**Hand-over after the visit to the technical school, for our school catalogue**

Teachers there coach teams for the schools' robot contest and want a fast two-wheeled line-following robot, sold as a kit. Pupils build it with small hand tools and a soldering iron. We expect to sell 600 a year.

What they need:
- It follows a 20 mm black line on white board at an average of 1.5 m/s, and reaches that speed within 0.5 m of the start.
- The start box allows 300 mm length and 220 mm width. Mass up to 400 g.
- The course has a bridge: 3.5 degrees up, a sharp crest, 3.5 degrees down. Nothing may ground.
- It notices a 50 mm high block 300 mm ahead without touching it. Pupils will push on whatever looks forward; allow 5 N from ahead.
- Catalogue ratings: 12 V motor supply, 8 W, one hour on a charge.
- It charges overnight (12 hours) from any 5 V USB charger. A battery put in backwards must do no harm.
- Lessons are written for the Uno pattern of controller, so it carries a stock one: 68.6 x 53.3 mm, four M3 holes, programming socket within reach while mounted.
- Dry classrooms, 10 to 35 °C. Whatever wears on the floor must be replaceable at school.

Cost: no more than 80 euros a kit in parts and shop time. There is no money for large tooling.

We are a small robotics maker. In house we have printers, a laser cutter, a small lathe and mill, a moulding press for rubber and a bench line for circuit boards. Outside we can call on sheet-metal, casting, plastics-moulding, extrusion and plating firms, and on the usual dealers in motors, electronics, bearings and fasteners.

The designer's answer:

**What the course asks of the wheels**

I size for the full 400 g. Reaching 1.5 m/s in 0.5 m takes 1.5² / (2 × 0.5) = 2.25 m/s². The spinning wheels make the robot feel like about 0.45 kg, so that is 1.0 N. I allow 0.2 N for rubbing at the front supports, which carry roughly a quarter of the weight. A start therefore needs 1.2 N at the tyres.

The bridge needs 0.4 × 9.81 × sin 3.5° = 0.24 N plus the same rubbing. That is 0.22 N a wheel, or 0.0041 N m on an 18.5 mm radius.

**A long nose, with the eyes beside the casters**

A short robot turns quickly but sees the line late. With the eyes 209 mm ahead of the axle it has 0.14 s of warning at 1.5 m/s; at 100 mm it would have half that. The start box allows the length, so I take the long layout and accept more inertia in turns.

A single caster in the middle would stand where the line sensors belong. Two, 116.6 mm apart in the wing tips, leave the centre free. The eyes lie only 2.7 mm behind the caster line, so bending of the chassis hardly changes their height.

Eight reflective sensors at 9.525 mm pitch put at least two over a 20 mm line wherever it lies fully under the row. Half as many at twice the pitch would often leave one, and the program could not judge the offset between them.

**One flat plate**

A moulded chassis would need a tool that 600 kits a year can't repay within the cost aim. Aluminium sheet 2 mm thick weighs half as much again as 3 mm acrylic (5.4 against 3.6 kg/m²) and conducts under open boards. So one 3 mm acrylic plate, laser cut, carries everything.

The spine is 32 mm wide. With the whole weight on the casters, its root sees 3.9 N × 130 mm / 48 mm³ = 11 MPa; acrylic breaks at about 70.

**Clearing the crest**

The plate's underside is 8.3 mm above the floor. The worst place is the front screw of the power board, 141.7 mm ahead of the axle and 70.3 behind the casters. There the crest rises 141.7 × 70.3 / 212 × 0.122 = 5.7 mm. Button heads 1.65 mm high leave 0.9 mm on an unbent plate. Pan heads 2.4 mm high would leave under 0.2 mm.

**Motors, wheels and width**

I choose bought 16 mm brushed gearmotors with 4.84:1 spur gearing: 3000 rpm, 0.006 N m rated and 0.025 N m stalled at 12 V. Behind the motor driver they get about 10 V running and 9.5 V stalled.

- Free speed is 2500 rpm × 116 mm = 4.8 m/s.
- Stalled thrust is 2 × 0.025 × 9.5/12 / 0.0185 = 2.1 N. At 1.5 m/s about 1.4 N is left, against the 1.2 N needed.
- The bridge's 0.0041 N m is within the rated torque.

A 1000 rpm gearbox would run free at only 1.6 m/s, with too little thrust left near 1.5 m/s.

Each can lies 0.8 mm deep in a notch of the plate, whose edges set it square. A stock plastic saddle and two M2 screws draw it down.

The hub has a deep pocket that swallows the gearbox. The tyre's middle then stands over the end of the output bush, so no outer bearing is needed. A hub wholly outside the gearbox would make the robot about 231 mm wide; with the pocket it is 199.

Hubs are turned from aluminium 6061-T6, which gives a true bore and a sound thread for the set screw. The tyres are soft silicone sleeves, 37 mm across as moulded and about 38 once stretched on. A small press mould is the only mould needed.

**12 volts from one cell**

Three 18650 cells in series give nearly 12 V, but two more at 48 g lift my 353 g estimate to 449 g, and they need balanced charging. One 3 Ah cell with a boost converter stays within the mass and charges from 5 V.

At a start both motors and the logic take 1.8 A × 12 V = 21.6 W. With the cell sagging to 3 V and 85 % efficiency that is 8.5 A, close to its 10 A rating. The converter is planned for 1.9 to 2 A.

The power board holds the fuse, a guard against a reversed cell, charger, protection, slide switch and converter. Between its two screw ears it is as long as the cell holder soldered beneath it. The ears put it on 24 mm standoffs above the plate. A foam pad on the plate keeps the cell up in the holder.

**Buy or make the electronics**

The controller is stock by request. A stock motor shield with a 2 A per channel bridge plugs onto it and handles the motors' 1 A stall. A board of our own with better transistors would save the 2 V loss, but stock is cheaper at this volume and schools can replace it. We make only the power board and the line sensor board, both in FR4, because their outlines follow this chassis.

The controller stands on 35 mm standoffs, which leave room beneath it for the leads. Its USB socket faces the open rear.

**The forward eye**

A bought M18 infrared sensor sees 30 to 800 mm. Its axis is 31.6 mm above the floor, low enough for a 50 mm block and high enough for the ribbon to bend under the barrel. Its lens stays 1.5 mm behind the plate's nose.

The bracket is 2 mm clear acrylic, cut and bent hot. Under a 5 N push on the sensor's axis its feet see 5 × 20.3 / 4.27 mm³ = 24 MPa at the screw holes.

**Wires**

Ten jumper wires run from the line sensors through the bracket, along both sides of the foam pad and up into the shield. They plug at both ends. The forward eye has its own three-core lead, soldered to the shield. Motor pairs are twisted and run inward under the controller.

**Building and mending**

1. Press the casters into the plate from below.
2. Lay in the motors and screw down their saddles.
3. Fit the hubs, lock the set screws, then roll on the tyres.
4. Add standoffs, bracket, foam pad and forward eye.
5. Plug the ribbon onto the line sensor board, hang the board under the nose with two nuts on each screw as spacers, and lay the wires along the spine.
6. Mount the controller, the shield and the power module, then plug the ribbon into the shield and connect the other leads.

Tyres roll off by hand, and a worn caster pushes out from above. Changing the cell means unplugging the ribbon from the shield and bending the red supply lead aside, to clear the rear screw, and undoing two screws. I accept this because the cell charges in place.

**Check against the brief**

- Length 260 mm against 300, width 199 mm against 220: met.
- Mass: 353 g estimated against 400 g; to be weighed.
- 1.5 m/s within 0.5 m: met by calculation, 1.4 N against 1.2 N. The motors' thermal cut-outs add hardly any resistance: to be tested with them in. The average on the course depends on the program: to be tested.
- 20 mm line: met by pitch; tracking to be tested.
- Bridge: 0.9 mm at the worst screw, less the spine's sag under the battery: the sag is to be calculated, with the acrylic's creep, and then tested.
- Block at 300 mm: within the sensor's rating; to be tested on dark blocks.
- 5 N push: 24 MPa on the sensor's axis and 5 × 28.8 / 4.27 = 34 MPa at the lens's top edge, before the notch effect of the holes. A factor of about 1.6 makes the latter 54 MPa, too near acrylic's 70 for repeated pushes: the feet must be made thicker, then tested.
- 12 V, 8 W: met within rounding; with the motors at rated torque the supply gives 0.7 A, or 8.4 W.
- One hour: not shown. At the 85 % I reckon with for a start, the 3 Ah cell gives 3.7 × 3 × 0.85 / 8.4 = 1.12 h; a 2.6 Ah cell of the same size would give only 0.97 h, a miss. The converter must reach at least 76 %; to be tested. A cell yields less than its rating at this load, 8.4 / 0.85 / 3.7 = 2.7 A, and the fuse and guards take their share. Both must be worked out from the data sheets and the run is to be timed; if they eat up the spare 0.12 h, an 18650 cell of higher capacity is needed, and with it a charging current above 0.3 A.
- Charging: 3 Ah / 0.3 A = 10 h, plus the final taper; to be tested against 12 h. Any USB charger can give 0.3 A, but USB-C ones only to a socket with 5.1 kΩ pull-downs, which the power board's circuit must include.
- Reversed cell: guarded on the board; to be tested.
- Controller and socket access: met, with 68.6 × 53.3 mm, four M3 holes and the USB socket open to the rear.
- Dry rooms: met with open boards, which have no protection from spills. Driver heating, estimated at 50 K, is to be tested at 35 °C. That makes 85 °C, which can burn a finger: the driver needs a guard that lets air through, which the model lacks.
- Replaceable at school: met for the tyres, whose soft 22.2 mm bore need stretch only 31 % to pass the 29 mm flange. Pressing a caster out or in takes an estimated 150 N, so doing it with hand tools is to be tested.
- 80 euros: not costed; parts and shop time must be priced before release. The flat plate, stock boards and stock saddles serve it.

Trade-offs, and what stays open:
- There are no encoders and no current sensing, so the program cannot see a stalled wheel. Left stalled, a motor turns 0.8 A × 9.5 V = 7.6 W into heat and can burn a pupil's fingers: a miss. Before release each motor must get a thermal cut-out on its can, shown by test to stay closed through a run at 35 °C and to open in a stall, at full and at part power, before the can is too hot to touch. Still to be worked out are the temperature at which it opens, and its seat and leads: between saddle and hub only 11.5 mm of the can is free. The model has no thermal cut-outs yet.
- The tyre must come off to reach the set screw.
- The saddle screws stress the acrylic to an estimated 16 MPa, so they are tightened to only 0.015 N m. Their thread lock goes in the nuts alone, since it would craze the plate. Even so, 16 MPa is above the 10 or so usually allowed for a lasting load on acrylic, and small hand tools can't gauge that torque. Still needed are a steel strip between the plate and each saddle's two screw heads, to take bending off the acrylic, and a preset driver in the kit; the stress must then be worked out again.

design.py (build123d, millimetres) builds the pieces and their assembly, and ends with product, the parts list, where each made piece names the folder of its shop programs. Its other words: bodies: what moves as one, the first standing still; joins: how the copies of a body hold; joints: a tree, each at 0 in the pose drawn; holds_by: the pair that keeps a setting, or hand, or load; flexible: thin and springy; stops: copies that meet at the end of a range; couples: gears, screws, belts and cables; rolls: how it runs on the floor; cables: drawn only; order: each copy with the way it comes from, and how far; show: about six seconds of the product at work; along: threaded on before the wire is fixed; yearly: how many are made in a year; spec: the ratings, loads, sizes and flows of such a product; drives: what moves each axis. Part 1 of 2:

FILE: design.py
"""Two-wheel contest line follower. The axle lies along x, the nose points to -y, the left wheel is at +x."""

import math

from build123d import *


UP = (Align.CENTER, Align.CENTER, Align.MIN)
DOWN = (Align.CENTER, Align.CENTER, Align.MAX)
SIDES = (1, -1)  # left, right

# Screws and nuts: thread, pitch, head across, head high, nut across flats, nut high (ISO 7045, ISO 4032)
M2 = (2, 0.4, 4, 1.6, 4, 1.6)
M3 = (3, 0.5, 5.6, 2.4, 5.5, 2.4)
M3_SMALL = (*M3[:2], 4.5, 2)  # a small head, which fits beside the controller's ten-way socket
M2_HOLE, M3_HOLE = 2.2, 3.2
M2_NUT_H, M3_NUT_H = M2[5], M3[5]
BUTTON_D, BUTTON_H, BUTTON_KEY = 5.7, 1.65, 2  # M3, ISO 7380

# Wires
WIRE_D, POWER_WIRE_D, LEAD_D, TWIST = 1.3, 1.6, 3.6, 16
WIRE_BEND = 3 * WIRE_D

# Wheel
TYRE_D, TYRE_W, TYRE_EDGE = 37, 28, 0.8
TYRE_BORE = 22.2  # stretched 8 % on its seat, so that it still grips at full speed
AXLE_Z = TYRE_D / 2
HUB_X, HUB_L = 69.5, 30  # inner face from the middle, length
FLANGE_D, FLANGE_T, HUB_EDGE = 29, 1, 0.3
SEAT_D = 24
POCKET_D = 18
POCKET_DEPTH = 16.5  # takes the gearbox
HUB_BORE = 3  # H7 for a 3 mm D shaft
FACE_HOLES, FACE_HOLE_D, FACE_HOLE_PCD, FACE_HOLE_DEPTH, DRILL_POINT = 6, 4, 18, 2.5, 118
SET_SCREW_AT, SET_SCREW_D, SET_SCREW_PITCH, SET_SCREW_L = 22, 4, 0.7, 10  # M4 under the tyre
SET_TAP_DRILL, SET_DRILL_PAST = 3.3, 2.5  # the tap drill runs past the bore
WHEEL_TURN = {1: 0, -1: 14}

# Gearmotor: a flatted can, standing on edge, with a two-stage spur gearbox; z = 0 is the can's front
MOTOR_X = 70.5
CAN_D, CAN_FLATS, CAN_L, CAN_WALL = 16, 12, 27, 0.5
CAP_T, CAP_SPIGOT = 1.5, 1  # brush cap
MAGNET_BORE, MAGNET_L, MAGNET_W = 10.5, 16, 8
ROTOR_D, ROTOR_L, ROTOR_Z, ROTOR_SHAFT_D = 10, 13, -11, 1.5
POLE_W, SHOE_T, SLOT_W, CORE_D, COIL_T = 1.6, 0.8, 1.2, 3.4, 1.2
COMMUTATOR_D, COMMUTATOR_L, COMMUTATOR_Z = 3, 3.5, -23.5
ROTOR_BUSH_D, ROTOR_BUSH_L = 4, 2
BRUSH_T, BRUSH_W, TAG_X, TAG_L = 0.3, 1.6, 5, 2
GEARBOX_L, GEARBOX_BASE, GEARBOX_FRONT = 13, 1, 5
MODULE, PINION_TEETH, WHEEL_TEETH, SHIFT, BACKLASH = 0.25, 10, 22, 0.4, 0.02
STAGE_RATIO = WHEEL_TEETH / PINION_TEETH
IDLER_X, IDLER_PIN_D = MODULE * (PINION_TEETH + WHEEL_TEETH) / 2, 1
STAGE_1, STAGE_2 = (1.1, 3.6), (4.2, 7.9)  # z of each pair of gears
OUT_BUSH_D, OUT_BUSH_END = 4.6, 14
SHAFT_D, SHAFT_FLAT, SHAFT_END, FLAT_FROM = 2.97, 2.5, 27, 16
RUN = 0.04  # play of shafts in their bushes

# Chassis plate
PLATE_T = 3
SEAT_SINK = 0.8  # each motor lies this deep in a notch, whose edges set it square; behind the brush cap the notch closes in a half round
SEAT_W, SEAT_END_X = 2 * math.sqrt(SEAT_SINK * (CAN_D - SEAT_SINK)), MOTOR_X - CAN_L
PLATE_TOP = AXLE_Z - CAN_D / 2 + SEAT_SINK
PLATE_Z = PLATE_TOP - PLATE_T
HALF_W, TAIL_Y, NOSE_Y, SPINE_HALF, DECK_REAR_Y, MOTOR_BAY_Y, CORNER_R = 67.5, 38.7, -222.5, 16, 27.5, 25, 0.5
PLATE_HALF = [(24, DECK_REAR_Y), (32, 37.5), (33.2, 33.5), (36.5, TAIL_Y), (36.5, MOTOR_BAY_Y), (HALF_W, MOTOR_BAY_Y), (HALF_W, -30), (54.2, -43), (54.2, -46), (21, -72.5),
              (SPINE_HALF, -82), (SPINE_HALF, -180), (21, -188.5), (HALF_W, -204.5), (HALF_W, -219), (64, NOSE_Y), (31, NOSE_Y), (20, -211)]
SIDE_WINDOW = [(49.5, -30), (29.5, -30), (24.5, -34.5), (24.5, -52.5), (28, -55.5), (49.5, -33.5)]
DECK_WINDOW_HALF = [(13.7, 0.5), (13.7, -15.5), (11.7, -17.5)]
NOSE_WINDOW_HALF = [(1.5, -184.5), (7, -195.5), (5.5, -198)]
SPARE_HOLES = [(11, 22), (32, -6.5), (37, -26), (12, -31.5), (9, -116), (9.6, -205), (34.3, -207.5), (34.3, -212.5)]
MOTOR_SLOT_X, MOTOR_SLOT_L, MOTOR_SLOT_STEP = (51, 61.5), 5.5, 4.8

# Bought motor saddle, 12 mm size: z = 0 is its foot
SADDLE_X, SADDLE_L, SADDLE_ROOM, SADDLE_WALL, SADDLE_ROOF, SADDLE_R, SADDLE_MOUTH = 52, 12, 10, 1.6, 1.6, 1.5, 12.25
RIB_T, RIB_PITCH, RIB_CROWN = 1.5, 8, 0.8  # two ribs cradle the can, so that the flat roof isn't bent over it
SADDLE_Z = AXLE_Z + CAN_D / 2 + RIB_CROWN - SADDLE_ROOM
EAR_Y, EAR_D, EAR_T, NUT_POCKET, NUT_GRIP = 9.8, 7.6, 3.8, 2, 0.08
DRAFT, END_DRAFT = 1, 3
SADDLE_SCREW_L = 16

# Bought plug-in ball casters: z = 0 is the floor
CASTER_X, CASTER_Y = 58.3, -212
CUP_D, CUP_RIM_D, CUP_BORE, CUP_TOP, CUP_FLOOR, CUP_EDGE = 12.9, 12.5, 10.8, PLATE_TOP + 4.8, 9.5, 0.3
CASTER_HOLE = CUP_D - 0.15  # reamed H7; the soft cup gives as it is pressed in
CUP_FLANGE_D, CUP_FLANGE_T, CUP_SKIRT_D, CUP_LIP_D, CUP_FOOT = 15, 1.2, 10.4, 9, 2.2
BALL_D, BALL_PLAY = 8, 0.2

# Bracket of the obstacle sensor
BRACKET_Y, BRACKET_T, BRACKET_W, BRACKET_R, BRACKET_HOLE = -186.5, 2, 26, 2, 18.3
BRACKET_FOOT_L, BRACKET_GAP, BRACKET_GAP_H, BRACKET_CORNER = 13.5, 13.2, 6.5, 1.5
BRACKET_SCREW_X, BRACKET_SCREW_Y, BRACKET_SCREW_L = 9.8, -178.2, 8

# Circuit boards and 2.54 mm headers
BOARD_T, PITCH, PIN, PIN_HOLE = 1.6, 2.54, 0.64, 1
SOCKET_W, SOCKET_H, SOCKET_DEPTH, SOCKET_TAIL = 2.5, 8.5, 6.5, 3
PLUG_H, PLUG_PIN, HEADER_BAR = 12, 6, 1
CONTACT_BOX, CONTACT_STOP, CONTACT_GRIP = 1.6, 1, 0.04  # a crimp contact's section, the housing's floor before it, its grip on a pin
STANDOFF_AF, STANDOFF_DEPTH, BOARD_SCREW_L = 4.7, 6, 6
PLATE_SCREW_L = 8  # button heads under the standoffs keep the belly clear of a bridge's crest

# Bought controller and motor shield, both stock boards of the Arduino Uno pattern: u runs forward from the USB edge, v to the left
UNO_X, UNO_Y, TALL_STANDOFF = -23.5, 17.5, 35
UNO_Z = PLATE_TOP + TALL_STANDOFF
UNO_L, UNO_W = 66.04, 53.34
UNO_FRONT = [(UNO_L, 0), (UNO_L, 2.54), (68.58, 5.08), (68.58, 37.85), (UNO_L, 40.39), (UNO_L, 51.82), (64.52, UNO_W)]
UNO_HOLES = [(13.97, 2.54), (15.24, 50.8), (66.04, 7.62), (66.04, 35.56)]
HEADERS = {"power": (33.02, 2.54, 6), "analog": (50.8, 2.54, 6), "low": (45.72, 50.8, 8), "high": (23.88, 50.8, 8)}  # the shield's: rearmost pin, pins
R3_WAYS = {"power": 2, "analog": 0, "low": 0, "high": 2}  # the Uno R3's rear sockets run on behind the shield's pins
STACK_GAP = 11.4
SHIELD_Z = UNO_Z + BOARD_T + STACK_GAP
SHIELD_REAR, SHIELD_CORNER = 7, 2
SHIELD_HOLES = UNO_HOLES[1:3]
TERMINAL_U, TERMINAL_V, TERMINAL_PITCH = 13.3, (10.3, 23.6, 30.6), 3.5  # supply, right motor, left motor
TERMINAL_L, TERMINAL_H, TERMINAL_MOUTH_Z, TERMINAL_PIN, TERMINAL_HOLE = 6.6, 9, 2.6, 0.9, 1.2
CAGE, CLAMP_SCREW_D = (2.6, 2.6, 4.4), 2.5
BRIDGE_AT, BRIDGE_SIZE, LEGS, LEG_L, LEG_W, LEG_T = (40, 27.5), (15.9, 11, 3.3), 20, 1.7, 0.45, 0.3  # PowerSO-20
SLUG_W, SLUG_T, SLUG_NOTCH = 3, 1, 0.8
SHIELD_CAN_AT = (38, 14.3)
DIODE_SIZE, CATCH_DIODES_U, CATCH_DIODE_GRID, SUPPLY_DIODE_U = (2.6, 4.3, 2.2), 27.5, (3.5, 6.3, 2, 4), 20.3  # SMA cases; pitches and counts
LAMP_SIZE, LAMPS_U, LAMP_PITCH, LAMPS = (1.6, 0.8, 0.6), 22, 2.4, 4  # one for each way of each motor
PROTO_FIRST, PROTO_COUNT = (50.8, 10.16), (6, 15)
CONTROLLER_CANS, CONTROLLER_CAN = [(21, 9.5), (21, 17)], (6.3, 5.4)
PROCESSOR_AT, PROCESSOR_SIZE = (48, 20), (7, 7, 1.2)
SERIAL_CHIP_AT, SERIAL_CHIP_SIZE = (22, 37), (3.9, 9.9, 1.6)
REGULATOR_AT, REGULATOR_SIZE = (8, 19), (3.5, 6.5, 1.7)
CRYSTAL_AT, CRYSTAL_SIZE = (37, 27), (11, 4.5, 3.5)
RESET_AT, RESET_W, RESET_H, RESET_BUTTON_D, RESET_BUTTON_H = (6.2, 49.5), 6, 3.4, 3.5, 0.9
ICSP_AT, ICSP_PINS, ICSP_BAR = (64.9, 27.94), (2, 3), 2.5  # programming header
USB_B_AT, USB_B_SHELL, USB_B_MOUTH, USB_B_BOSS = (-6.3, 38), (16.5, 12, 10.9), (9, 8.45, 7.78), (8, 5.6, 3.18)  # USB type B
JACK_AT, JACK_SIZE, JACK_FRONT, JACK_AXIS, JACK_BORE, JACK_PIN = (-3.5, 7.7), (14.4, 9, 11), 3.5, 6.5, 6.3, 2  # for a 5.5 x 2.1 plug

# Power board: u runs forward from its middle
POWER_Y, SHORT_STANDOFF = -99.7, 24
POWER_Z = PLATE_TOP + SHORT_STANDOFF
POWER_L, POWER_W, POWER_SCREW_U, POWER_EAR_W = 75, 22, 42, 7.6
LARGE_CAN, SMALL_CAN = (10, 11), (6.3, 8)  # across, high
LARGE_CANS = [(-23.7, -5.5), (-23.7, 5.5)]
SMALL_CANS = [(-12.1, -7.2), (-12.1, 0), (-12.1, 7.2), (9.8, 7.2)]
CHOKE_AT, CHOKE_W, CHOKE_H = (-1.4, 0), 10.2, 4.5
OUTPUT_PADS, OUTPUT_PAD = [(-34.2, -8.6), (-34.2, 8.6)], (5, 3)  # +12 V and ground, soldered on top
SWITCH_AT, SWITCH_SIZE, KNOB_SIZE, KNOB_TRAVEL = (19.4, 8.3), (6.7, 3, 2.4), (1.3, 3.2, 1.2), 1.5
CHARGE_SOCKET_AT, USB_C_SHELL, USB_C_MOUTH, USB_C_TONGUE = (31.6, 7.3), (8.94, 7.3, 3.16), (8.34, 6.2, 2.56), (6.69, 4.45, 0.7)  # USB Type-C
HOLDER_W, HOLDER_H, HOLDER_WALL, HOLDER_END = 21, 18, 1.1, 1.5
HOLDER_SCOOP = [(33, HOLDER_H), (24, 9.5), (15, 9.5), (12.5, 6)]
CELL_D, CELL_L = 18.4, 65  # 18650
CONTACT_T, CONTACT_W, CONTACT_PRESS, CONTACT_PIN, CONTACT_HOLE = 0.4, 6, 0.3, 1.2, 1.6
CONTACT_U = POWER_L / 2 - HOLDER_END - CONTACT_T / 2
PAD_L, PAD_W, PAD_T = 50, 5, 6  # foam, squeezed by a quarter: it keeps the cell up in its holder

# Line sensor board, parts toward the floor
ARRAY_Y, ARRAY_L, ARRAY_W, ARRAY_T = -213.2, 76, 14, 1
ARRAY_TOP = PLATE_Z - 2 * M2_NUT_H
ARRAY_SCREW_X, ARRAY_SCREW_Y, ARRAY_SCREW_L = 34.3, -217.3, 18
ARRAY_HEADER_X, ARRAY_HEADER_Y, ARRAY_PINS = -8.2, -215.5, 11  # eight outputs, lamp enable, 5 V, ground
EYES, EYE_PITCH, EYE_Y = 8, 9.525, -209.3
SPARE_ROW_Y, SPARE_PAD_HOLE, SPARE_ROW_X, SPARE_ROW_PADS = -218.7, 0.8, -30, 4
TIE_HOLES = [(-18.5, -218), (-13.4, -218)]
JUMPER_TOP = ARRAY_TOP + HEADER_BAR + PLUG_H

# Obstacle sensor (M18 x 1)
BARREL_D, BARREL_PITCH, BARREL_L, BARREL_BAND, THREAD_DEPTH = 18, 1, 43, 2, 0.1  # the thread is only indicated
SENSOR_NOSE_Y = -221
SENSOR_Z = round(JUMPER_TOP + WIRE_BEND + WIRE_D / 2 + BARREL_D / 2, 1)  # high enough for the ribbon to bend under the barrel
LENS_D, LENS_L, LENS_RIM, LENS_RECESS = 17, 3.5, 1.2, 1.5
END_CAP_T, RELIEF_D, RELIEF_L, RELIEF_X = 1, 6, 6, 4.5
TRIMMER_D, TRIMMER_X = 3, -4  # sets the range
SENSOR_NUT_AF, SENSOR_NUT_HEX, SENSOR_NUT_RIBS, FRONT_NUT_H, REAR_NUT_H = 21, 4, 60, 8.5, 5.5


def both_halves(half):
    """A closed outline from its left half, counter-clockwise."""
    return [(-x, y) for x, y in half] + half[::-1]


def mirrored(points):
    return [(side * x, y) for x, y in points for side in SIDES]


def header_pins(name):
    u, v, count = HEADERS[name]
    return [(u + k * PITCH, v) for k in range(count)]


def socket_pins(name):
    u, v, count = HEADERS[name]
    return [(u + k * PITCH, v) for k in range(-R3_WAYS[name], count)]


def uno_to_plate(u, v):
    return UNO_X + v, UNO_Y - u


def on_array(places):
    """The line sensor board hangs upside down, turned about y."""
    return [(-x, y - ARRAY_Y) for x, y in places]


TALL_STANDOFFS = [uno_to_plate(*hole) for hole in UNO_HOLES]
SHORT_STANDOFFS = [(0, POWER_Y + side * POWER_SCREW_U) for side in SIDES]
BRACKET_SCREWS = mirrored([(BRACKET_SCREW_X, BRACKET_SCREW_Y)])
ARRAY_SCREWS = mirrored([(ARRAY_SCREW_X, ARRAY_SCREW_Y)])
SADDLE_SCREWS = [(side * SADDLE_X, way * EAR_Y) for side in SIDES for way in SIDES]
CASTERS = mirrored([(CASTER_X, CASTER_Y)])
PROTO_PADS = [(round(PROTO_FIRST[0] + i * PITCH, 2), round(PROTO_FIRST[1] + k * PITCH, 2)) for i in range(PROTO_COUNT[0]) for k in range(PROTO_COUNT[1])]
BREAKOUTS = {name: [(round(u, 2), round(v + math.copysign(PITCH, UNO_W / 2 - v), 2)) for u, v in header_pins(name)] for name in HEADERS}  # a pad beside each pin
SENSOR_PADS = [BREAKOUTS["power"][2], BREAKOUTS["power"][4], BREAKOUTS["analog"][0]]  # 5 V, ground, A0
ARRAY_PIN_X = [ARRAY_HEADER_X + k * PITCH for k in range(ARRAY_PINS)]
SPARE_PADS = [(x, SPARE_ROW_Y) for x in [*ARRAY_PIN_X[:EYES], *(SPARE_ROW_X + k * PITCH for k in range(SPARE_ROW_PADS))]]


def make_chassis_plate(caster_hole=CASTER_HOLE):
    with BuildPart() as plate:
        with BuildSketch():
            Polygon(*both_halves(PLATE_HALF), align=None)
            for window in (SIDE_WINDOW, [(-x, y) for x, y in SIDE_WINDOW[::-1]], both_halves(DECK_WINDOW_HALF), both_halves(NOSE_WINDOW_HALF)):
                Polygon(*window, align=None, mode=Mode.SUBTRACT)
            with Locations(*mirrored([(HALF_W, 0)])):
                SlotCenterToCenter(2 * (HALF_W - SEAT_END_X), SEAT_W, mode=Mode.SUBTRACT)
            fillet([v for v in vertices() if abs(abs(v.X) - SEAT_END_X) > 0.01], CORNER_R)
            slots = [(x, way * (EAR_Y + step)) for x in MOTOR_SLOT_X for way in SIDES for step in (0, MOTOR_SLOT_STEP)]
            with Locations(*mirrored(slots)):
                SlotOverall(MOTOR_SLOT_L, M2_HOLE, mode=Mode.SUBTRACT)
            with Locations(*TALL_STANDOFFS, *SHORT_STANDOFFS, *BRACKET_SCREWS, *mirrored(SPARE_HOLES)):
                Circle(M3_HOLE / 2, mode=Mode.SUBTRACT)
            with Locations(*ARRAY_SCREWS):
                Circle(M2_HOLE / 2, mode=Mode.SUBTRACT)
            with Locations(*CASTERS):
                Circle(caster_hole / 2, mode=Mode.SUBTRACT)
        extrude(amount=PLATE_T)
    return plate.part


def make_wheel_hub():
    """z = 0 is the inner face; the set screw comes in from +y."""
    point = FACE_HOLE_D / 2 / math.tan(math.radians(DRILL_POINT / 2))
    with BuildPart() as hub:
        Cylinder(FLANGE_D / 2, HUB_L, align=UP)
        Cylinder(POCKET_D / 2, POCKET_DEPTH, align=UP, mode=Mode.SUBTRACT)
        Hole(HUB_BORE / 2)
        rims = hub.edges().filter_by(GeomType.CIRCLE)
        chamfer([e for e in rims if not (e.radius > HUB_BORE and 0 < e.center().Z < HUB_L)], HUB_EDGE)
        with BuildSketch(Plane.XY.offset(FLANGE_T)):
            Circle(FLANGE_D)
            Circle(SEAT_D / 2, mode=Mode.SUBTRACT)
        extrude(amount=TYRE_W, mode=Mode.SUBTRACT)
        with Locations((0, 0, HUB_L - FACE_HOLE_DEPTH)), PolarLocations(FACE_HOLE_PCD / 2, FACE_HOLES):
            Cylinder(FACE_HOLE_D / 2, FACE_HOLE_DEPTH, align=UP, mode=Mode.SUBTRACT)
            Cone(0, FACE_HOLE_D / 2, point, align=DOWN, mode=Mode.SUBTRACT)
        with Locations(Location((0, 0, SET_SCREW_AT), (-90, 0, 0))):
            Cylinder(SET_SCREW_D / 2, SEAT_D, align=UP, mode=Mode.SUBTRACT)
            Cylinder(SET_TAP_DRILL / 2, SET_DRILL_PAST, align=DOWN, mode=Mode.SUBTRACT)
    return hub.part


def make_tyre():
    with BuildPart() as tyre:
        Cylinder(TYRE_D / 2, TYRE_W, align=UP)
        fillet(tyre.edges().filter_by(GeomType.CIRCLE), TYRE_EDGE)
        Hole(TYRE_BORE / 2)
    return tyre.part


def make_cell_pad():
    with BuildPart() as pad:
        with BuildSketch():
            RectangleRounded(PAD_W, PAD_L, 1)
        extrude(amount=PAD_T)
    return pad.part


def make_sensor_bracket():
    """z = 0 is the plate's top, y = 0 the front face; the feet point to +y."""
    high = SENSOR_Z - PLATE_TOP
    with BuildPart() as bracket:
        with BuildSketch(Plane.YZ):
            Polygon((0, 0), (BRACKET_FOOT_L, 0), (BRACKET_FOOT_L, BRACKET_T), (BRACKET_T, BRACKET_T), (BRACKET_T, high + BRACKET_W), (0, high + BRACKET_W), align=None)
            fillet(vertices().sort_by_distance((BRACKET_T, BRACKET_T))[0], BRACKET_R)
            fillet(vertices().sort_by_distance((0, 0))[0], BRACKET_R + BRACKET_T)
        extrude(amount=BRACKET_W / 2, both=True)
        with BuildSketch(Plane.XZ):
            Rectangle(BRACKET_W, high, align=(Align.CENTER, Align.MIN))
            with Locations((0, high)):
                Circle(BRACKET_W / 2)
                Circle(BRACKET_HOLE / 2, mode=Mode.SUBTRACT)
            RectangleRounded(BRACKET_GAP, 2 * BRACKET_GAP_H, BRACKET_CORNER, mode=Mode.SUBTRACT)  # way for the ribbon
        extrude(amount=-BRACKET_FOOT_L, mode=Mode.INTERSECT)
        fillet(bracket.edges().filter_by(Axis.Z).group_by(Axis.Y)[-1], BRACKET_CORNER)
        with Locations(*[(x, y - BRACKET_Y, BRACKET_T) for x, y in BRACKET_SCREWS]):
            Hole(M3_HOLE / 2, BRACKET_T)
    return bracket.part


def make_power_board():
    with BuildPart() as board:
        with BuildSketch():
            Rectangle(POWER_L, POWER_W)
            SlotCenterToCenter(2 * POWER_SCREW_U, POWER_EAR_W)
            fillet([v for v in vertices() if abs(abs(v.X) - POWER_L / 2) < 0.01], 1)
            with GridLocations(2 * POWER_SCREW_U, 0, 2, 1):
                Circle(M3_HOLE / 2, mode=Mode.SUBTRACT)
            with GridLocations(2 * CONTACT_U, 0, 2, 1):
                Circle(CONTACT_HOLE / 2, mode=Mode.SUBTRACT)
        extrude(amount=BOARD_T)
    return board.part


def make_line_sensor_board():
    with BuildPart() as board:
        with BuildSketch():
            RectangleRounded(ARRAY_L, ARRAY_W, 1)
            with Locations(*on_array(ARRAY_SCREWS + TIE_HOLES)):
                Circle(M2_HOLE / 2, mode=Mode.SUBTRACT)
            with Locations(*on_array((x, ARRAY_HEADER_Y) for x in ARRAY_PIN_X)):
                Circle(PIN_HOLE / 2, mode=Mode.SUBTRACT)
            with Locations(*on_array(SPARE_PADS)):
                Circle(SPARE_PAD_HOLE / 2, mode=Mode.SUBTRACT)
        extrude(amount=ARRAY_T)
    return board.part


# The bought saddle and caster


def saddle_seat():
    """The room for a can 12 across its flats."""
    with BuildSketch() as seat:
        Trapezoid(SADDLE_MOUTH, SADDLE_ROOM, 90 - DRAFT, align=(Align.CENTER, Align.MIN))
        fillet(seat.vertices().group_by(Axis.Y)[-1], 0.5)
    return seat.sketch


def make_motor_saddle():
    """The motor lies along x; the ears stay clear of the plate, so that the screws draw the ribs down on the can and the walls in against its flats."""
    with BuildPart() as saddle:
        with BuildSketch(Plane.YZ):
            Trapezoid(SADDLE_MOUTH + 2 * SADDLE_WALL, SADDLE_ROOM + SADDLE_ROOF, 90 - DRAFT, align=(Align.CENTER, Align.MIN))
        extrude(amount=SADDLE_L, both=True)
        with BuildSketch(Plane.XZ):
            Trapezoid(SADDLE_L, SADDLE_ROOM + SADDLE_ROOF, 90 - END_DRAFT, align=(Align.CENTER, Align.MIN))
        extrude(amount=SADDLE_MOUTH, both=True, mode=Mode.INTERSECT)
        fillet(saddle.edges().group_by(Axis.Z)[-1].filter_by(Axis.X), SADDLE_R)
        with BuildSketch():
            SlotCenterToCenter(2 * EAR_Y, EAR_D, rotation=90)
        extrude(amount=EAR_T, taper=DRAFT)
        extrude(Plane.YZ * saddle_seat(), amount=SADDLE_L, both=True, mode=Mode.SUBTRACT)
        with BuildSketch(*[Plane.YZ.offset(side * RIB_PITCH / 2) for side in SIDES]):
            with Locations((0, AXLE_Z - SADDLE_Z)):
                Rectangle(SADDLE_MOUTH, (CAN_D + SADDLE_ROOF) / 2 + RIB_CROWN, align=(Align.CENTER, Align.MIN))
                Circle(CAN_D / 2, mode=Mode.SUBTRACT)
        extrude(amount=RIB_T / 2, both=True)
        with BuildSketch(Plane.XY.offset(EAR_T - NUT_POCKET)):  # M2 nuts are pressed into these traps
            with GridLocations(0, 2 * EAR_Y, 1, 2):
                RegularPolygon((M2[4] - NUT_GRIP) / 2, 6, major_radius=False)
        extrude(amount=NUT_POCKET, mode=Mode.SUBTRACT)
        with GridLocations(0, 2 * EAR_Y, 1, 2):
            Hole(M2_HOLE / 2)
    return saddle.part


def make_caster_cup():
    """A plain cup, pressed up through the plate as far as its flange; under its floor the ball runs in a socket, kept by a lip."""
    flange = PLATE_Z - CUP_FLANGE_T
    with BuildPart() as cup:
        with BuildSketch(Plane.XZ):
            Polygon((0, CUP_FOOT), (CUP_LIP_D / 2, CUP_FOOT), (CUP_SKIRT_D / 2, BALL_D / 2), (CUP_SKIRT_D / 2, flange), (CUP_FLANGE_D / 2, flange), (CUP_FLANGE_D / 2, PLATE_Z),
                    (CUP_D / 2, PLATE_Z), (CUP_D / 2, PLATE_TOP), (CUP_RIM_D / 2, CUP_TOP), (CUP_BORE / 2, CUP_TOP), (CUP_BORE / 2, CUP_FLOOR), (0, CUP_FLOOR), align=None)
            fillet(vertices().group_by(Axis.Y)[-1], CUP_EDGE)
        revolve(axis=Axis.Z)
        with Locations((0, 0, BALL_D)):
            Sphere((BALL_D + BALL_PLAY) / 2, align=DOWN, mode=Mode.SUBTRACT)
    return cup.part


def make_caster_ball():
    with BuildPart() as ball:
        Sphere(BALL_D / 2)
    return ball.part


# The bought controller and shield: z = 0 is a board's underside, and for its parts the board's top


def make_controller_board():
    with BuildPart() as board:
        with BuildSketch():
            Polygon((0, 0), *UNO_FRONT, (0, UNO_W), align=None)
            with Locations(*UNO_HOLES):
                Circle(M3_HOLE / 2, mode=Mode.SUBTRACT)
            with Locations(*[pin for name in HEADERS for pin in socket_pins(name)]):
                Circle(PIN_HOLE / 2, mode=Mode.SUBTRACT)
            with Locations(ICSP_AT), GridLocations(PITCH, PITCH, *ICSP_PINS):
                Circle(PIN_HOLE / 2, mode=Mode.SUBTRACT)
        extrude(amount=BOARD_T)
    return board.part


def make_motor_shield():
    rear, corner = SHIELD_REAR, SHIELD_CORNER
    with BuildPart() as board:
        with BuildSketch():
            Polygon((rear, corner), (rear + corner, 0), *UNO_FRONT, (rear + corner, UNO_W), (rear, UNO_W - corner), align=None)
            with Locations(*SHIELD_HOLES):
                Circle(M3_HOLE / 2, mode=Mode.SUBTRACT)
            with Locations(*[pin for name in HEADERS for pin in header_pins(name)], *PROTO_PADS, *[pad for row in BREAKOUTS.values() for pad in row]):
                Circle(PIN_HOLE / 2, mode=Mode.SUBTRACT)
            with Locations(*[(TERMINAL_U, v) for v in TERMINAL_V]), GridLocations(0, TERMINAL_PITCH, 1, 2):
                Circle(TERMINAL_HOLE / 2, mode=Mode.SUBTRACT)
        extrude(amount=BOARD_T)
    return board.part


def make_chip_case(size):
    with BuildPart() as chip:
        Box(*size, align=UP)
        chamfer(chip.edges().group_by(Axis.Z)[-1], 0.2)
    return chip.part


def make_crystal():
    length, wide, high = CRYSTAL_SIZE
    with BuildPart() as crystal:
        with BuildSketch():
            SlotOverall(length, wide)
        extrude(amount=high)
        fillet(crystal.edges().group_by(Axis.Z)[-1], 0.5)
    return crystal.part


def make_reset_case():
    with BuildPart() as case:
        Box(RESET_W, RESET_W, RESET_H, align=UP)
        fillet(case.edges().filter_by(Axis.Z), 0.4)
        with Locations((0, 0, RESET_H)):
            Hole(RESET_BUTTON_D / 2, RESET_H / 2)
    return case.part


def make_reset_button():
    with BuildPart() as button:
        with Locations((0, 0, RESET_H / 2)):
            Cylinder(RESET_BUTTON_D / 2, RESET_H / 2 + RESET_BUTTON_H, align=UP)
        fillet(button.edges().group_by(Axis.Z)[-1], 0.3)
    return button.part


def make_programming_header():
    with BuildPart() as header:
        Box(ICSP_PINS[0] * PITCH, ICSP_PINS[1] * PITCH, ICSP_BAR, align=UP)
        with GridLocations(PITCH, PITCH, *ICSP_PINS):
            Box(PIN, PIN, ICSP_BAR, align=UP, mode=Mode.SUBTRACT)
    return header.part


def make_programming_pin():
    with BuildPart() as pin:
        with Locations((0, 0, -SOCKET_TAIL)):
            Box(PIN, PIN, SOCKET_TAIL + ICSP_BAR + PLUG_PIN, align=UP)
    return pin.part


# The bought gearmotor


def can_section(inset):
    with BuildSketch() as section:
        Circle(CAN_D / 2 - inset)
        Rectangle(CAN_D, CAN_FLATS - 2 * inset, mode=Mode.INTERSECT)
    return section.sketch


def gear_section(teeth, shift):
    """Involute teeth of 20 degrees, one of them on +x."""
    angle, pitch_r = math.radians(20), MODULE * teeth / 2
    base, tip, root = pitch_r * math.cos(angle), pitch_r + MODULE * (1 + shift), pitch_r - MODULE * (1.25 - shift)
    half = (MODULE * (math.pi / 2 + 2 * shift * math.tan(angle)) - BACKLASH) / (2 * pitch_r) + math.tan(angle) - angle
    start = max(base, root + 0.02)
    radii = [start + (tip - start) * k / 3 for k in range(4)]
    flank = [(r, half - math.tan(math.acos(base / r)) + math.acos(base / r)) for r in radii]
    with BuildSketch() as section:
        with BuildLine():
            for k in range(teeth):
                def at(r, a):
                    return r * math.cos(a + 2 * math.pi * k / teeth), r * math.sin(a + 2 * math.pi * k / teeth)
                rise, fall = [at(r, -a) for r, a in flank], [at(r, a) for r, a in flank[::-1]]
                Line(at(root, -flank[0][1]), rise[0])
                Spline(*rise)
                Line(rise[-1], fall[0])
                Spline(*fall)
                Polyline(fall[-1], at(root, flank[0][1]), at(root, 2 * math.pi / teeth - flank[0][1]))
        make_face()
    return section.sketch


def make_motor_can():
    with BuildPart() as can:
        extrude(can_section(0), amount=CAP_T - CAN_L)
        extrude(Pos(0, 0, -CAN_WALL) * can_section(CAN_WALL), amount=-CAN_L, mode=Mode.SUBTRACT)
        Hole(ROTOR_BUSH_D / 2)
    return can.part


def make_motor_magnet():
    with BuildPart() as magnet:
        with BuildSketch(Plane.XY.offset(ROTOR_Z)):
            Circle(CAN_D / 2 - CAN_WALL)
            Circle(MAGNET_BORE / 2, mode=Mode.SUBTRACT)
            Rectangle(CAN_D, MAGNET_W, align=(Align.MIN, Align.CENTER), mode=Mode.INTERSECT)
        extrude(amount=MAGNET_L / 2, both=True)
    return magnet.part


def make_brush_cap():
    with BuildPart() as cap:
        extrude(Pos(0, 0, -CAN_L) * can_section(0), amount=CAP_T)
        extrude(Pos(0, 0, CAP_T - CAN_L) * can_section(CAN_WALL), amount=CAP_SPIGOT)
        Hole(ROTOR_BUSH_D / 2, CAN_L)
        with Locations((TAG_X, COMMUTATOR_D / 2 + BRUSH_T / 2), (-TAG_X, -COMMUTATOR_D / 2 - BRUSH_T / 2)):
            Box(BRUSH_W, BRUSH_T, 3 * CAN_L, mode=Mode.SUBTRACT)
    return cap.part


def make_motor_brush():
    """A leaf on the commutator; its leg is the solder tag."""
    left, right, top = TAG_X - BRUSH_W / 2, TAG_X + BRUSH_W / 2, COMMUTATOR_Z + 0.5 + BRUSH_W
    with BuildPart() as brush:
        with BuildSketch(Plane.XZ.offset(-COMMUTATOR_D / 2)):
            Polygon((left, -CAN_L - TAG_L), (right, -CAN_L - TAG_L), (right, top), (-1, top), (-1, top - BRUSH_W), (left, top - BRUSH_W), align=None)
        extrude(amount=-BRUSH_T)
    return brush.part


def make_rotor_bush():
    with BuildPart() as bush:
        Cylinder(ROTOR_BUSH_D / 2, ROTOR_BUSH_L, align=UP)
        Hole((ROTOR_SHAFT_D + RUN) / 2)
    return bush.part


def make_motor_rotor():
    """Shaft, three-pole stack, commutator and pinion."""
    with BuildPart() as rotor:
        with BuildSketch(Plane.XY.offset(ROTOR_Z)):
            Circle(ROTOR_D / 2)
            Circle(ROTOR_D / 2 - SHOE_T, mode=Mode.SUBTRACT)
            with PolarLocations(ROTOR_D / 2, 3, start_angle=60):
                Rectangle(4 * SHOE_T, SLOT_W, mode=Mode.SUBTRACT)
            with PolarLocations(ROTOR_D / 4 - SHOE_T / 4, 3):
                Rectangle(ROTOR_D / 2 - SHOE_T / 2, POLE_W)
            Circle(CORE_D / 2)
        extrude(amount=ROTOR_L / 2, both=True)
        with Locations((0, 0, -CAN_L)):
            Cylinder(ROTOR_SHAFT_D / 2, CAN_L + STAGE_1[1], align=UP)
        with Locations((0, 0, COMMUTATOR_Z)):
            Cylinder(COMMUTATOR_D / 2, COMMUTATOR_L, align=UP)
        for z, align in ((ROTOR_BUSH_L - CAN_L + 0.1, UP), (-ROTOR_BUSH_L - 0.1, DOWN)):  # thrust collars
            with Locations((0, 0, z)):
                Cylinder(COMMUTATOR_D / 2 - 0.2, 1, align=align)
        extrude(Pos(0, 0, STAGE_1[0]) * gear_section(PINION_TEETH, SHIFT), amount=STAGE_1[1] - STAGE_1[0])
    return rotor.part


def make_rotor_coil():
    """The winding on the pole at +x."""
    with BuildPart() as coil:
        with BuildSketch(Plane.YZ.offset(CORE_D / 2)):
            with Locations((0, ROTOR_Z)):
                RectangleRounded(POLE_W + 2 * COIL_T, ROTOR_L + 2 * COIL_T, COIL_T)
                Rectangle(POLE_W, ROTOR_L, mode=Mode.SUBTRACT)
        extrude(amount=1.9)
    return coil.part


def make_gearbox_case():
    """Base plate, sleeve, front plate and the idler's pin."""
    with BuildPart() as case:
        Cylinder(CAN_D / 2, GEARBOX_L, align=UP)
        chamfer(case.edges().group_by(Axis.Z)[-1], 0.3)
        with Locations((0, 0, GEARBOX_BASE)):
            Cylinder(CAN_D / 2 - CAN_WALL, GEARBOX_L - GEARBOX_BASE - GEARBOX_FRONT, align=UP, mode=Mode.SUBTRACT)
        Hole(OUT_BUSH_D / 2)
        with Locations((IDLER_X, 0)):
            Cylinder(IDLER_PIN_D / 2, GEARBOX_L, align=UP)
    return case.part


def make_output_bush():
    with BuildPart() as bush:
        with Locations((0, 0, OUT_BUSH_END)):
            Cylinder(OUT_BUSH_D / 2, OUT_BUSH_END - GEARBOX_L + GEARBOX_FRONT, align=DOWN)
        Hole((SHAFT_D + RUN) / 2)
    return bush.part


def make_idler_gear():
    with BuildPart() as idler:
        extrude(Location((0, 0, STAGE_1[0]), (0, 0, 180 / WHEEL_TEETH)) * gear_section(WHEEL_TEETH, -SHIFT), amount=STAGE_1[1] - STAGE_1[0])
        extrude(Pos(0, 0, STAGE_1[1]) * gear_section(PINION_TEETH, SHIFT), amount=STAGE_2[1] - STAGE_1[1])
        Hole((IDLER_PIN_D + RUN) / 2)
    return idler.part


def make_output_shaft():
    """Last gear, retaining collar and the D shaft, its flat toward +y."""
    with BuildPart() as shaft:
        with Locations((0, 0, STAGE_2[0])):
            Cylinder(SHAFT_D / 2, SHAFT_END - STAGE_2[0], align=UP)
        chamfer(shaft.edges().group_by(Axis.Z)[-1], 0.3)
        with Locations((0, SHAFT_FLAT - SHAFT_D / 2, FLAT_FROM)):
            Box(SHAFT_D, SHAFT_D, SHAFT_END, align=(Align.CENTER, Align.MIN, Align.MIN), mode=Mode.SUBTRACT)
        with Locations((0, 0, OUT_BUSH_END + 0.1)):
            Cylinder(OUT_BUSH_D / 2, 0.5, align=UP)
        extrude(Location((0, 0, STAGE_2[0]), (0, 0, 180 / WHEEL_TEETH)) * gear_section(WHEEL_TEETH, -SHIFT), amount=STAGE_2[1] - STAGE_2[0])
    return shaft.part


# The bought obstacle sensor: z = 0 is the barrel's front, the lens looks along +z


def make_sensor_barrel():
    r = BARREL_D / 2
    crests = [(r - depth, -(k + step) * BARREL_PITCH) for k in range(round(BARREL_BAND / BARREL_PITCH), round(BARREL_L / BARREL_PITCH)) for depth, step in ((THREAD_DEPTH, 0), (0, 0.4), (0, 0.6))]
    with BuildPart() as barrel:
        with BuildSketch(Plane.XZ):
            Polygon((0, 0), (0, -BARREL_L), (r - THREAD_DEPTH, -BARREL_L), *crests[::-1], (r - THREAD_DEPTH, -0.4), (r - THREAD_DEPTH - 0.4, 0), align=None)
        revolve(axis=Axis.Z)
    return barrel.part


def make_sensor_lens():
    """A rim round two lenses, sender above receiver."""
    inner = LENS_D / 2 - LENS_RIM
    with BuildPart() as lens:
        Cylinder(LENS_D / 2, LENS_L, align=UP)
        fillet(lens.edges().group_by(Axis.Z)[-1], 0.5)
        with BuildSketch(Plane.XY.offset(LENS_L)):
            Circle(inner)
            Rectangle(LENS_D, LENS_RIM, mode=Mode.SUBTRACT)
        extrude(amount=-LENS_RECESS, mode=Mode.SUBTRACT)
        with BuildSketch(Plane.XY.offset(LENS_L - LENS_RECESS)):
            with GridLocations(0, inner + LENS_RIM / 2, 1, 2):
                Ellipse(0.6 * inner, 0.36 * inner)
        extrude(amount=LENS_RECESS / 2)
    return lens.part


def make_sensor_sleeve():
    """The barrel's end cap with the lead's sleeve and the trimmer's slotted head."""
    with BuildPart() as sleeve:
        Cylinder(LENS_D / 2, END_CAP_T, align=DOWN)
        with Locations((RELIEF_X, 0, -END_CAP_T)):
            Cylinder(RELIEF_D / 2, RELIEF_L, align=DOWN)
        chamfer(sleeve.edges().group_by(Axis.Z)[0], 0.7)
        with Locations((TRIMMER_X, 0, -END_CAP_T)):
            Cylinder(TRIMMER_D / 2, END_CAP_T, align=DOWN)
            with Locations((0, 0, -END_CAP_T)):
                Box(0.6, TRIMMER_D + 1, 0.6, align=UP, mode=Mode.SUBTRACT)
    return sleeve.part


def make_sensor_nut(high):
    """A ribbed collar on z = 0 under a hexagon."""
    corner = SENSOR_NUT_AF * 0.56
    with BuildPart() as nut:
        Cylinder(corner, high, align=UP)
        chamfer(nut.edges().group_by(Axis.Z)[-1], 1)
        with BuildSketch():
            RegularPolygon(SENSOR_NUT_AF / 2, 6, major_radius=False)
        extrude(amount=high, mode=Mode.INTERSECT)
        with BuildSketch():
            Circle(corner - 0.2)
            with PolarLocations(corner - 0.2, SENSOR_NUT_RIBS):
                Rectangle(0.7, 0.5, mode=Mode.SUBTRACT)
        extrude(amount=high - SENSOR_NUT_HEX)
        Hole(BARREL_D / 2)
    return nut.part


# The cell, built along z from its flat end, and its bought holder, whose z = 0 lies on the board


def make_cell():
    with BuildPart() as cell:
        Cylinder(CELL_D / 2, CELL_L - 1.2, align=UP)
        chamfer(cell.edges().filter_by(GeomType.CIRCLE), 0.4)
        Cylinder(3.3, CELL_L, align=UP)
    return cell.part


def make_cell_holder():
    with BuildPart() as holder:
        Box(POWER_L, HOLDER_W, HOLDER_H, align=UP)
        fillet(holder.edges().filter_by(Axis.Z), 0.8)
        with Locations((0, 0, HOLDER_WALL)):
            Box(POWER_L - 2 * HOLDER_END, HOLDER_W - 2 * HOLDER_WALL, HOLDER_H, align=UP, mode=Mode.SUBTRACT)
        with BuildSketch(Plane.XZ):
            Polygon(*both_halves(HOLDER_SCOOP), align=None)
        extrude(amount=HOLDER_W, both=True, mode=Mode.SUBTRACT)
        with GridLocations(2 * CONTACT_U, 0, 2, 1):
            Box(CONTACT_T, CONTACT_PIN, 2 * HOLDER_WALL, mode=Mode.SUBTRACT)
    return holder.part


def make_cell_contacts():
    """A strip up each end wall, folded back to press on the cell; its pin is soldered in the board."""
    wall, nose, mid, top = CONTACT_U + CONTACT_T / 2, CELL_L / 2 - CONTACT_PRESS, HOLDER_WALL + CELL_D / 2, HOLDER_H - 1.5
    with BuildPart() as contacts:
        with BuildSketch(Plane.XZ):
            Polygon((wall, HOLDER_WALL), (wall, top), (wall - 1.2, top), (nose, mid + 1), (nose, mid - 1), (nose + 1.5, mid - 4), (nose + 1.5 + CONTACT_T, mid - 4), (nose + CONTACT_T, mid - 1),
                    (nose + CONTACT_T, mid + 1), (wall - 1, top - CONTACT_T), (wall - CONTACT_T, top - CONTACT_T), (wall - CONTACT_T, HOLDER_WALL), align=None)
        extrude(amount=CONTACT_W / 2, both=True)
        with Locations((CONTACT_U, 0, HOLDER_WALL)):
            Box(CONTACT_T, CONTACT_PIN, HOLDER_WALL + BOARD_T + 0.8, align=DOWN)
        mirror(about=Plane.YZ)
    return contacts.part


# Bought parts that stand on the boards: z = 0 is the board's top


def make_socket_strip(count, tail):
    """Sockets for 0.64 mm square pins at 2.54 mm pitch, along x."""
    with BuildPart() as strip:
        Box(count * PITCH, SOCKET_W, SOCKET_H, align=UP)
        with GridLocations(PITCH, 0, count, 1):
            Box(PIN, PIN, tail, align=DOWN)
            with Locations((0, 0, SOCKET_H)):
                Box(PIN, PIN, SOCKET_DEPTH, align=DOWN, mode=Mode.SUBTRACT)
        with BuildSketch(Plane.XY.offset(SOCKET_H)):
            with GridLocations(PITCH, 0, count, 1):
                Rectangle(PIN + 0.9, PIN + 0.9)
        extrude(amount=-0.44, taper=45, mode=Mode.SUBTRACT)
    return strip.part


def make_pin_header():
    with BuildPart() as header:
        Box(ARRAY_PINS * PITCH, SOCKET_W, HEADER_BAR, align=UP)
        with GridLocations(PITCH, 0, ARRAY_PINS, 1):
            Box(PIN, PIN, HEADER_BAR, align=UP, mode=Mode.SUBTRACT)
    return header.part


def make_header_pin():
    with BuildPart() as pin:
        with Locations((0, 0, -ARRAY_T - 0.8)):
            Box(PIN, PIN, ARRAY_T + 0.8 + HEADER_BAR + PLUG_PIN, align=UP)
    return pin.part


def make_jumper_housing():
    """Its latch window faces -y."""
    with BuildPart() as housing:
        Box(SOCKET_W - 0.1, SOCKET_W - 0.1, PLUG_H, align=UP)
        Box(PIN, PIN, PLUG_H, align=UP, mode=Mode.SUBTRACT)
        with Locations((0, 0, CONTACT_STOP)):
            Box(CONTACT_BOX, CONTACT_BOX, PLUG_H, align=UP, mode=Mode.SUBTRACT)
        with Locations((0, -SOCKET_W / 2, 0.42 * PLUG_H)):
            Box(1.2, SOCKET_W, 1.6, mode=Mode.SUBTRACT)
    return housing.part


def make_jumper_contact(male):
    """The wire is crimped in its upper end."""
    with BuildPart() as contact:
        with Locations((0, 0, CONTACT_STOP)):
            Box(CONTACT_BOX, CONTACT_BOX, PLUG_H - CONTACT_STOP, align=UP)
            if male:
                Box(PIN, PIN, CONTACT_STOP + PLUG_PIN, align=DOWN)
            else:
                Box(PIN - CONTACT_GRIP, PIN - CONTACT_GRIP, SOCKET_DEPTH - CONTACT_STOP, align=UP, mode=Mode.SUBTRACT)
    return contact.part


def make_terminal_block():
    """Two screw clamps at 3.5 mm pitch along y, their mouths toward -x."""
    half = TERMINAL_L / 2
    with BuildPart() as block:
        with BuildSketch(Plane.XZ):
            Polygon((-half, 0), (half, 0), (half, 5), (half - 1.1, TERMINAL_H), (1 - half, TERMINAL_H), (-half, 5.5), align=None)
        extrude(amount=TERMINAL_PITCH - 0.2, both=True)
        with GridLocations(0, TERMINAL_PITCH, 1, 2):
            Box(*CAGE, align=UP, mode=Mode.SUBTRACT)
            Cylinder(CLAMP_SCREW_D / 2 + 0.04, TERMINAL_H, align=UP, mode=Mode.SUBTRACT)
            with Locations((-half, 0, TERMINAL_MOUTH_Z)):
                Box(TERMINAL_L - CAGE[0], 2.4, 2.8, mode=Mode.SUBTRACT)
            with Locations((half, 0, TERMINAL_MOUTH_Z)):
                Box(0.8, 1.2, 4, mode=Mode.SUBTRACT)
    return block.part


def make_terminal_clamp():
    """Cage, slotted screw and solder pin of one pole."""
    with BuildPart() as clamp:
        Box(*CAGE, align=UP)
        Cylinder(TERMINAL_PIN / 2, SOCKET_TAIL, align=DOWN)
        Cylinder(CLAMP_SCREW_D / 2, TERMINAL_H - 1.5, align=UP)
        with Locations((0, 0, TERMINAL_H - 1.5)):
            Box(0.5, CLAMP_SCREW_D + 1, 0.6, align=DOWN, mode=Mode.SUBTRACT)
    return clamp.part

def make_usb_b_socket():
    """Its mouth is at x = 0 and faces -x."""
    depth, wide, high = USB_B_MOUTH
    with BuildPart() as socket:
        Box(*USB_B_SHELL, align=(Align.MIN, Align.CENTER, Align.MIN))
        fillet(socket.edges().filter_by(Axis.X), 0.5)
        with BuildSketch(Plane.YZ):
            with Locations((0, USB_B_SHELL[2] / 2)):
                Rectangle(wide, high)
            chamfer(vertices().group_by(Axis.Y)[-1], 1.4)
        extrude(amount=depth, mode=Mode.SUBTRACT)
        with Locations((depth, 0, USB_B_SHELL[2] / 2)):
            Box(*USB_B_BOSS, align=(Align.MAX, Align.CENTER, Align.CENTER))
    return socket.part


def make_supply_jack():
    """Its mouth is at x = 0 and faces -x."""
    length, wide, high = JACK_SIZE
    with BuildPart() as jack:
        Box(JACK_FRONT, wide, high, align=(Align.MIN, Align.CENTER, Align.MIN))
        with BuildSketch(Plane.YZ):
            Rectangle(wide, JACK_AXIS, align=(Align.CENTER, Align.MIN))
            with Locations((0, JACK_AXIS)):
                Circle(wide / 2 - 0.4)
        extrude(amount=length)
        with BuildSketch(Plane.YZ):
            with Locations((0, JACK_AXIS)):
                Circle(JACK_BORE / 2)
                Circle(JACK_PIN / 2, mode=Mode.SUBTRACT)
        extrude(amount=length - JACK_FRONT, mode=Mode.SUBTRACT)
    return jack.part


def make_can_capacitor(across, high):
    with BuildPart() as can:
        Cylinder(across / 2, high, align=UP)
        fillet(can.edges().group_by(Axis.Z)[-1], 0.5)
        with Locations((0, 0, 2.2)):
            Torus(across / 2 + 0.15, 0.4, mode=Mode.SUBTRACT)  # crimp
    return can.part


def make_capacitor_seat(across):
    """Its cut corners mark the plus side."""
    with BuildPart() as seat:
        with BuildSketch():
            Rectangle(across + 0.4, across + 0.4)
            chamfer(vertices().group_by(Axis.X)[-1], across / 5)
            Circle(across / 2, mode=Mode.SUBTRACT)
        extrude(amount=1.2)
    return seat.part


def make_choke():
    with BuildPart() as choke:
        with BuildSketch():
            Rectangle(CHOKE_W, CHOKE_W)
            chamfer(vertices(), 1.5)
        extrude(amount=CHOKE_H - 0.6)
        Cylinder(0.4 * CHOKE_W, CHOKE_H, align=UP)
    return choke.part


def make_switch_case():
    """The knob runs in a slot of the side toward +y."""
    with BuildPart() as case:
        Box(*SWITCH_SIZE, align=UP)
        chamfer(case.edges().group_by(Axis.Z)[-1].filter_by(Axis.X), 0.2)
        with Locations((0, 0, SWITCH_SIZE[2] / 2)):
            Box(KNOB_SIZE[0] + KNOB_TRAVEL, SWITCH_SIZE[1], KNOB_SIZE[2] + RUN, align=(Align.CENTER, Align.MIN, Align.CENTER), mode=Mode.SUBTRACT)
        Box(SWITCH_SIZE[0] + 1.4, SWITCH_SIZE[1] - 0.4, 0.2, align=UP)
    return case.part


def make_switch_knob():
    with BuildPart() as knob:
        Box(*KNOB_SIZE, align=(Align.CENTER, Align.MIN, Align.CENTER))
        chamfer(knob.edges().group_by(Axis.Y)[-1], 0.2)
    return knob.part


def make_usb_c_socket():
    """Its mouth faces +y."""
    wide, deep, high = USB_C_SHELL
    mouth = Plane.XZ.offset(-deep / 2).shift_origin((0, deep / 2, high / 2))
    with BuildPart() as socket:
        with BuildSketch(mouth):
            RectangleRounded(wide, high, 1.2)
        extrude(amount=deep)
        with BuildSketch(mouth):
            SlotOverall(USB_C_MOUTH[0], USB_C_MOUTH[2])
        extrude(amount=USB_C_MOUTH[1], mode=Mode.SUBTRACT)
        with Locations((0, deep / 2 - USB_C_MOUTH[1], high / 2)):
            Box(*USB_C_TONGUE, align=(Align.CENTER, Align.MIN, Align.CENTER))
    return socket.part


def make_bridge_chip():
    with BuildPart() as chip:
        Box(*BRIDGE_SIZE, align=UP)
        chamfer(chip.edges().group_by(Axis.Z)[-1], 0.4)
        Box(BRIDGE_SIZE[0], SLUG_W, SLUG_T, align=UP, mode=Mode.SUBTRACT)
        with GridLocations(BRIDGE_SIZE[0], 0, 2, 1):
            Box(2 * SLUG_NOTCH, SLUG_W, BRIDGE_SIZE[2], align=UP, mode=Mode.SUBTRACT)
    return chip.part


def make_bridge_slug():
    """The chip's heat slug shows in a notch at each end."""
    with BuildPart() as slug:
        Box(BRIDGE_SIZE[0], SLUG_W, SLUG_T, align=UP)
    return slug.part


def make_bridge_lead():
    """A gull wing on the chip's side toward +y."""
    side, high = BRIDGE_SIZE[1] / 2, BRIDGE_SIZE[2] / 2
    with BuildPart() as lead:
        with BuildSketch(Plane.YZ):
            Polygon((side, high), (side, high - LEG_T), (side + 0.4, high - LEG_T), (side + 0.6, 0), (side + LEG_L, 0), (side + LEG_L, LEG_T), (side + 0.9, LEG_T), (side + 0.7, high), align=None)
        extrude(amount=LEG_W / 2, both=True)
    return lead.part


# Fasteners


def make_pan_screw(size, length):
    d, pitch, head, high = size[:4]
    with BuildPart() as screw:
        with BuildSketch(Plane.XZ):
            with BuildLine():
                Polyline((0.28 * head, high), (0, high), (0, -length), (d / 2 - 0.6 * pitch, -length), (d / 2, 0.6 * pitch - length), (d / 2, 0), (head / 2, 0), (head / 2, 0.45 * high))
                RadiusArc((head / 2, 0.45 * high), (0.28 * head, high), -0.7 * high)
            make_face()
        revolve(axis=Axis.Z)
        with Locations((0, 0, high)):
            for turn in (0, 90):
                Box(0.5 * head, 0.22 * d, 0.6 * high, rotation=(0, 0, turn), align=DOWN, mode=Mode.SUBTRACT)
    return screw.part


def make_hexagon(across, high):
    with BuildPart() as hexagon:
        Cylinder(0.59 * across, high, align=UP)
        chamfer(hexagon.edges().filter_by(GeomType.CIRCLE), 0.08 * across)
        with BuildSketch():
            RegularPolygon(across / 2, 6, major_radius=False)
        extrude(amount=high, mode=Mode.INTERSECT)
    return hexagon.part


def make_nut(size):
    blank = make_hexagon(size[4], size[5])
    with BuildPart() as nut:
        add(blank)
        Hole(size[0] / 2)
    return nut.part


def make_standoff(length):
    blank = make_hexagon(STANDOFF_AF, length)
    with BuildPart() as standoff:
        add(blank)
        with Locations((0, 0, 0), (0, 0, length - STANDOFF_DEPTH)):
            Cylinder(M3[0] / 2, STANDOFF_DEPTH, align=UP, mode=Mode.SUBTRACT)
    return standoff.part


def make_button_screw():
    d, pitch = M3[:2]
    with BuildPart() as screw:
        with BuildSketch(Plane.XZ):
            with BuildLine():
                Polyline((0.6 * BUTTON_KEY, BUTTON_H), (0, BUTTON_H), (0, -PLATE_SCREW_L), (d / 2 - 0.7 * pitch, -PLATE_SCREW_L), (d / 2, 0.7 * pitch - PLATE_SCREW_L), (d / 2, 0), (BUTTON_D / 2, 0), (BUTTON_D / 2, 0.25))
                RadiusArc((BUTTON_D / 2, 0.25), (0.6 * BUTTON_KEY, BUTTON_H), -BUTTON_D / 2)
            make_face()
        revolve(axis=Axis.Z)
        with BuildSketch(Plane.XY.offset(BUTTON_H)):
            RegularPolygon(BUTTON_KEY / 2, 6, major_radius=False)
        extrude(amount=-1.1, mode=Mode.SUBTRACT)
    return screw.part


def make_set_screw():
    with BuildPart() as screw:
        Cylinder(SET_SCREW_D / 2, SET_SCREW_L, align=DOWN)
        chamfer(screw.edges().group_by(Axis.Z)[0], 0.75)
        with BuildSketch():
            RegularPolygon(1, 6, major_radius=False)
        extrude(amount=-2.3, mode=Mode.SUBTRACT)
    return screw.part


# Places


def on_axle(side, x, turn=0):
    """A piece's z points outward along the axle from x, its x up."""
    return Location(Plane((side * x, 0, AXLE_Z), x_dir=(0, 0, 1), z_dir=(side, 0, 0))) * Rot(0, 0, turn)


def wheel_at(side, x):
    return on_axle(side, x, WHEEL_TURN[side])


def rotor_at(side):
    return on_axle(side, MOTOR_X, WHEEL_TURN[side] * STAGE_RATIO ** 2)


def idler_at(side):
    return on_axle(side, MOTOR_X) * Location((IDLER_X, 0, 0), (0, 0, -WHEEL_TURN[side] * STAGE_RATIO))


def row_middle(pins):
    (first, v), (last, _) = pins[0], pins[-1]
    return Pos((first + last) / 2, v, BOARD_T)


FLIP = Rot(180, 0, 0)
CONTROLLER = Location((UNO_X, UNO_Y, UNO_Z), (0, 0, -90))
SHIELD = Location((UNO_X, UNO_Y, SHIELD_Z), (0, 0, -90))
POWER = Location((0, POWER_Y, POWER_Z), (0, 0, -90))
KNOB = POWER * Pos(SWITCH_AT[0] + KNOB_TRAVEL / 2, SWITCH_AT[1], BOARD_T + SWITCH_SIZE[2] / 2)  # switched off
SENSOR = Location((0, SENSOR_NOSE_Y + LENS_L, SENSOR_Z), (90, 0, 0))
SHIELD_TOP, POWER_TOP = SHIELD_Z + BOARD_T, POWER_Z + BOARD_T

# The ribbon from right to left: colour, pin of the line sensor board, socket on the shield
RIBBON = [("#151515", 0, header_pins("high")[5]), ("#f2f2f2", 1, header_pins("high")[6]), ("#a9a6ad", 2, header_pins("high")[7]),  # D10, D9, D8
          ("#6a35b0", 3, header_pins("low")[0]), ("#1f62c4", 4, header_pins("low")[1]), ("#2fa35a", 5, header_pins("low")[2]),  # D7, D6, D5
          ("#f0d531", 6, header_pins("low")[3]), ("#f08a2c", 7, header_pins("low")[5]),  # D4, D2
          ("#d22128", 9, header_pins("power")[2]), ("#8a4a33", 10, header_pins("power")[3])]  # 5 V, ground
JUMPER_SOCKETS = [Location((ARRAY_PIN_X[pin], ARRAY_HEADER_Y, ARRAY_TOP + HEADER_BAR)) for _, pin, _ in RIBBON]
JUMPER_PLUGS = [SHIELD * Location((u, v, BOARD_T + SOCKET_H), (0, 0, 180)) for _, _, (u, v) in RIBBON]

if __name__ == "__main__":
    hub, tyre, saddle, cup, ball = make_wheel_hub(), make_tyre(), make_motor_saddle(), make_caster_cup(), make_caster_ball()
    can, magnet, cap, brush, rotor_bush = make_motor_can(), make_motor_magnet(), make_brush_cap(), make_motor_brush(), make_rotor_bush()
    rotor, coil, case, out_bush, idler, shaft = make_motor_rotor(), make_rotor_coil(), make_gearbox_case(), make_output_bush(), make_idler_gear(), make_output_shaft()
    m2_nut, m3_nut, set_screw, plate_screw = make_nut(M2), make_nut(M3), make_set_screw(), make_button_screw()
    saddle_screw, array_screw = make_pan_screw(M2, SADDLE_SCREW_L), make_pan_screw(M2, ARRAY_SCREW_L)
    controller_screw, board_screw, bracket_screw = make_pan_screw(M3_SMALL, BOARD_SCREW_L), make_pan_screw(M3, BOARD_SCREW_L), make_pan_screw(M3, BRACKET_SCREW_L)
    tall, short, terminal, clamp = make_standoff(TALL_STANDOFF), make_standoff(SHORT_STANDOFF), make_terminal_block(), make_terminal_clamp()
    socket = {count: make_socket_strip(count, SOCKET_TAIL) for count in (6, 8, 10)}
    controller_can, programming_pin, diode, lamp = make_can_capacitor(*CONTROLLER_CAN), make_programming_pin(), make_chip_case(DIODE_SIZE), make_chip_case(LAMP_SIZE)
    stacker = {count: make_socket_strip(count, BOARD_T + STACK_GAP - SOCKET_H + SOCKET_DEPTH) for count in (6, 8)}
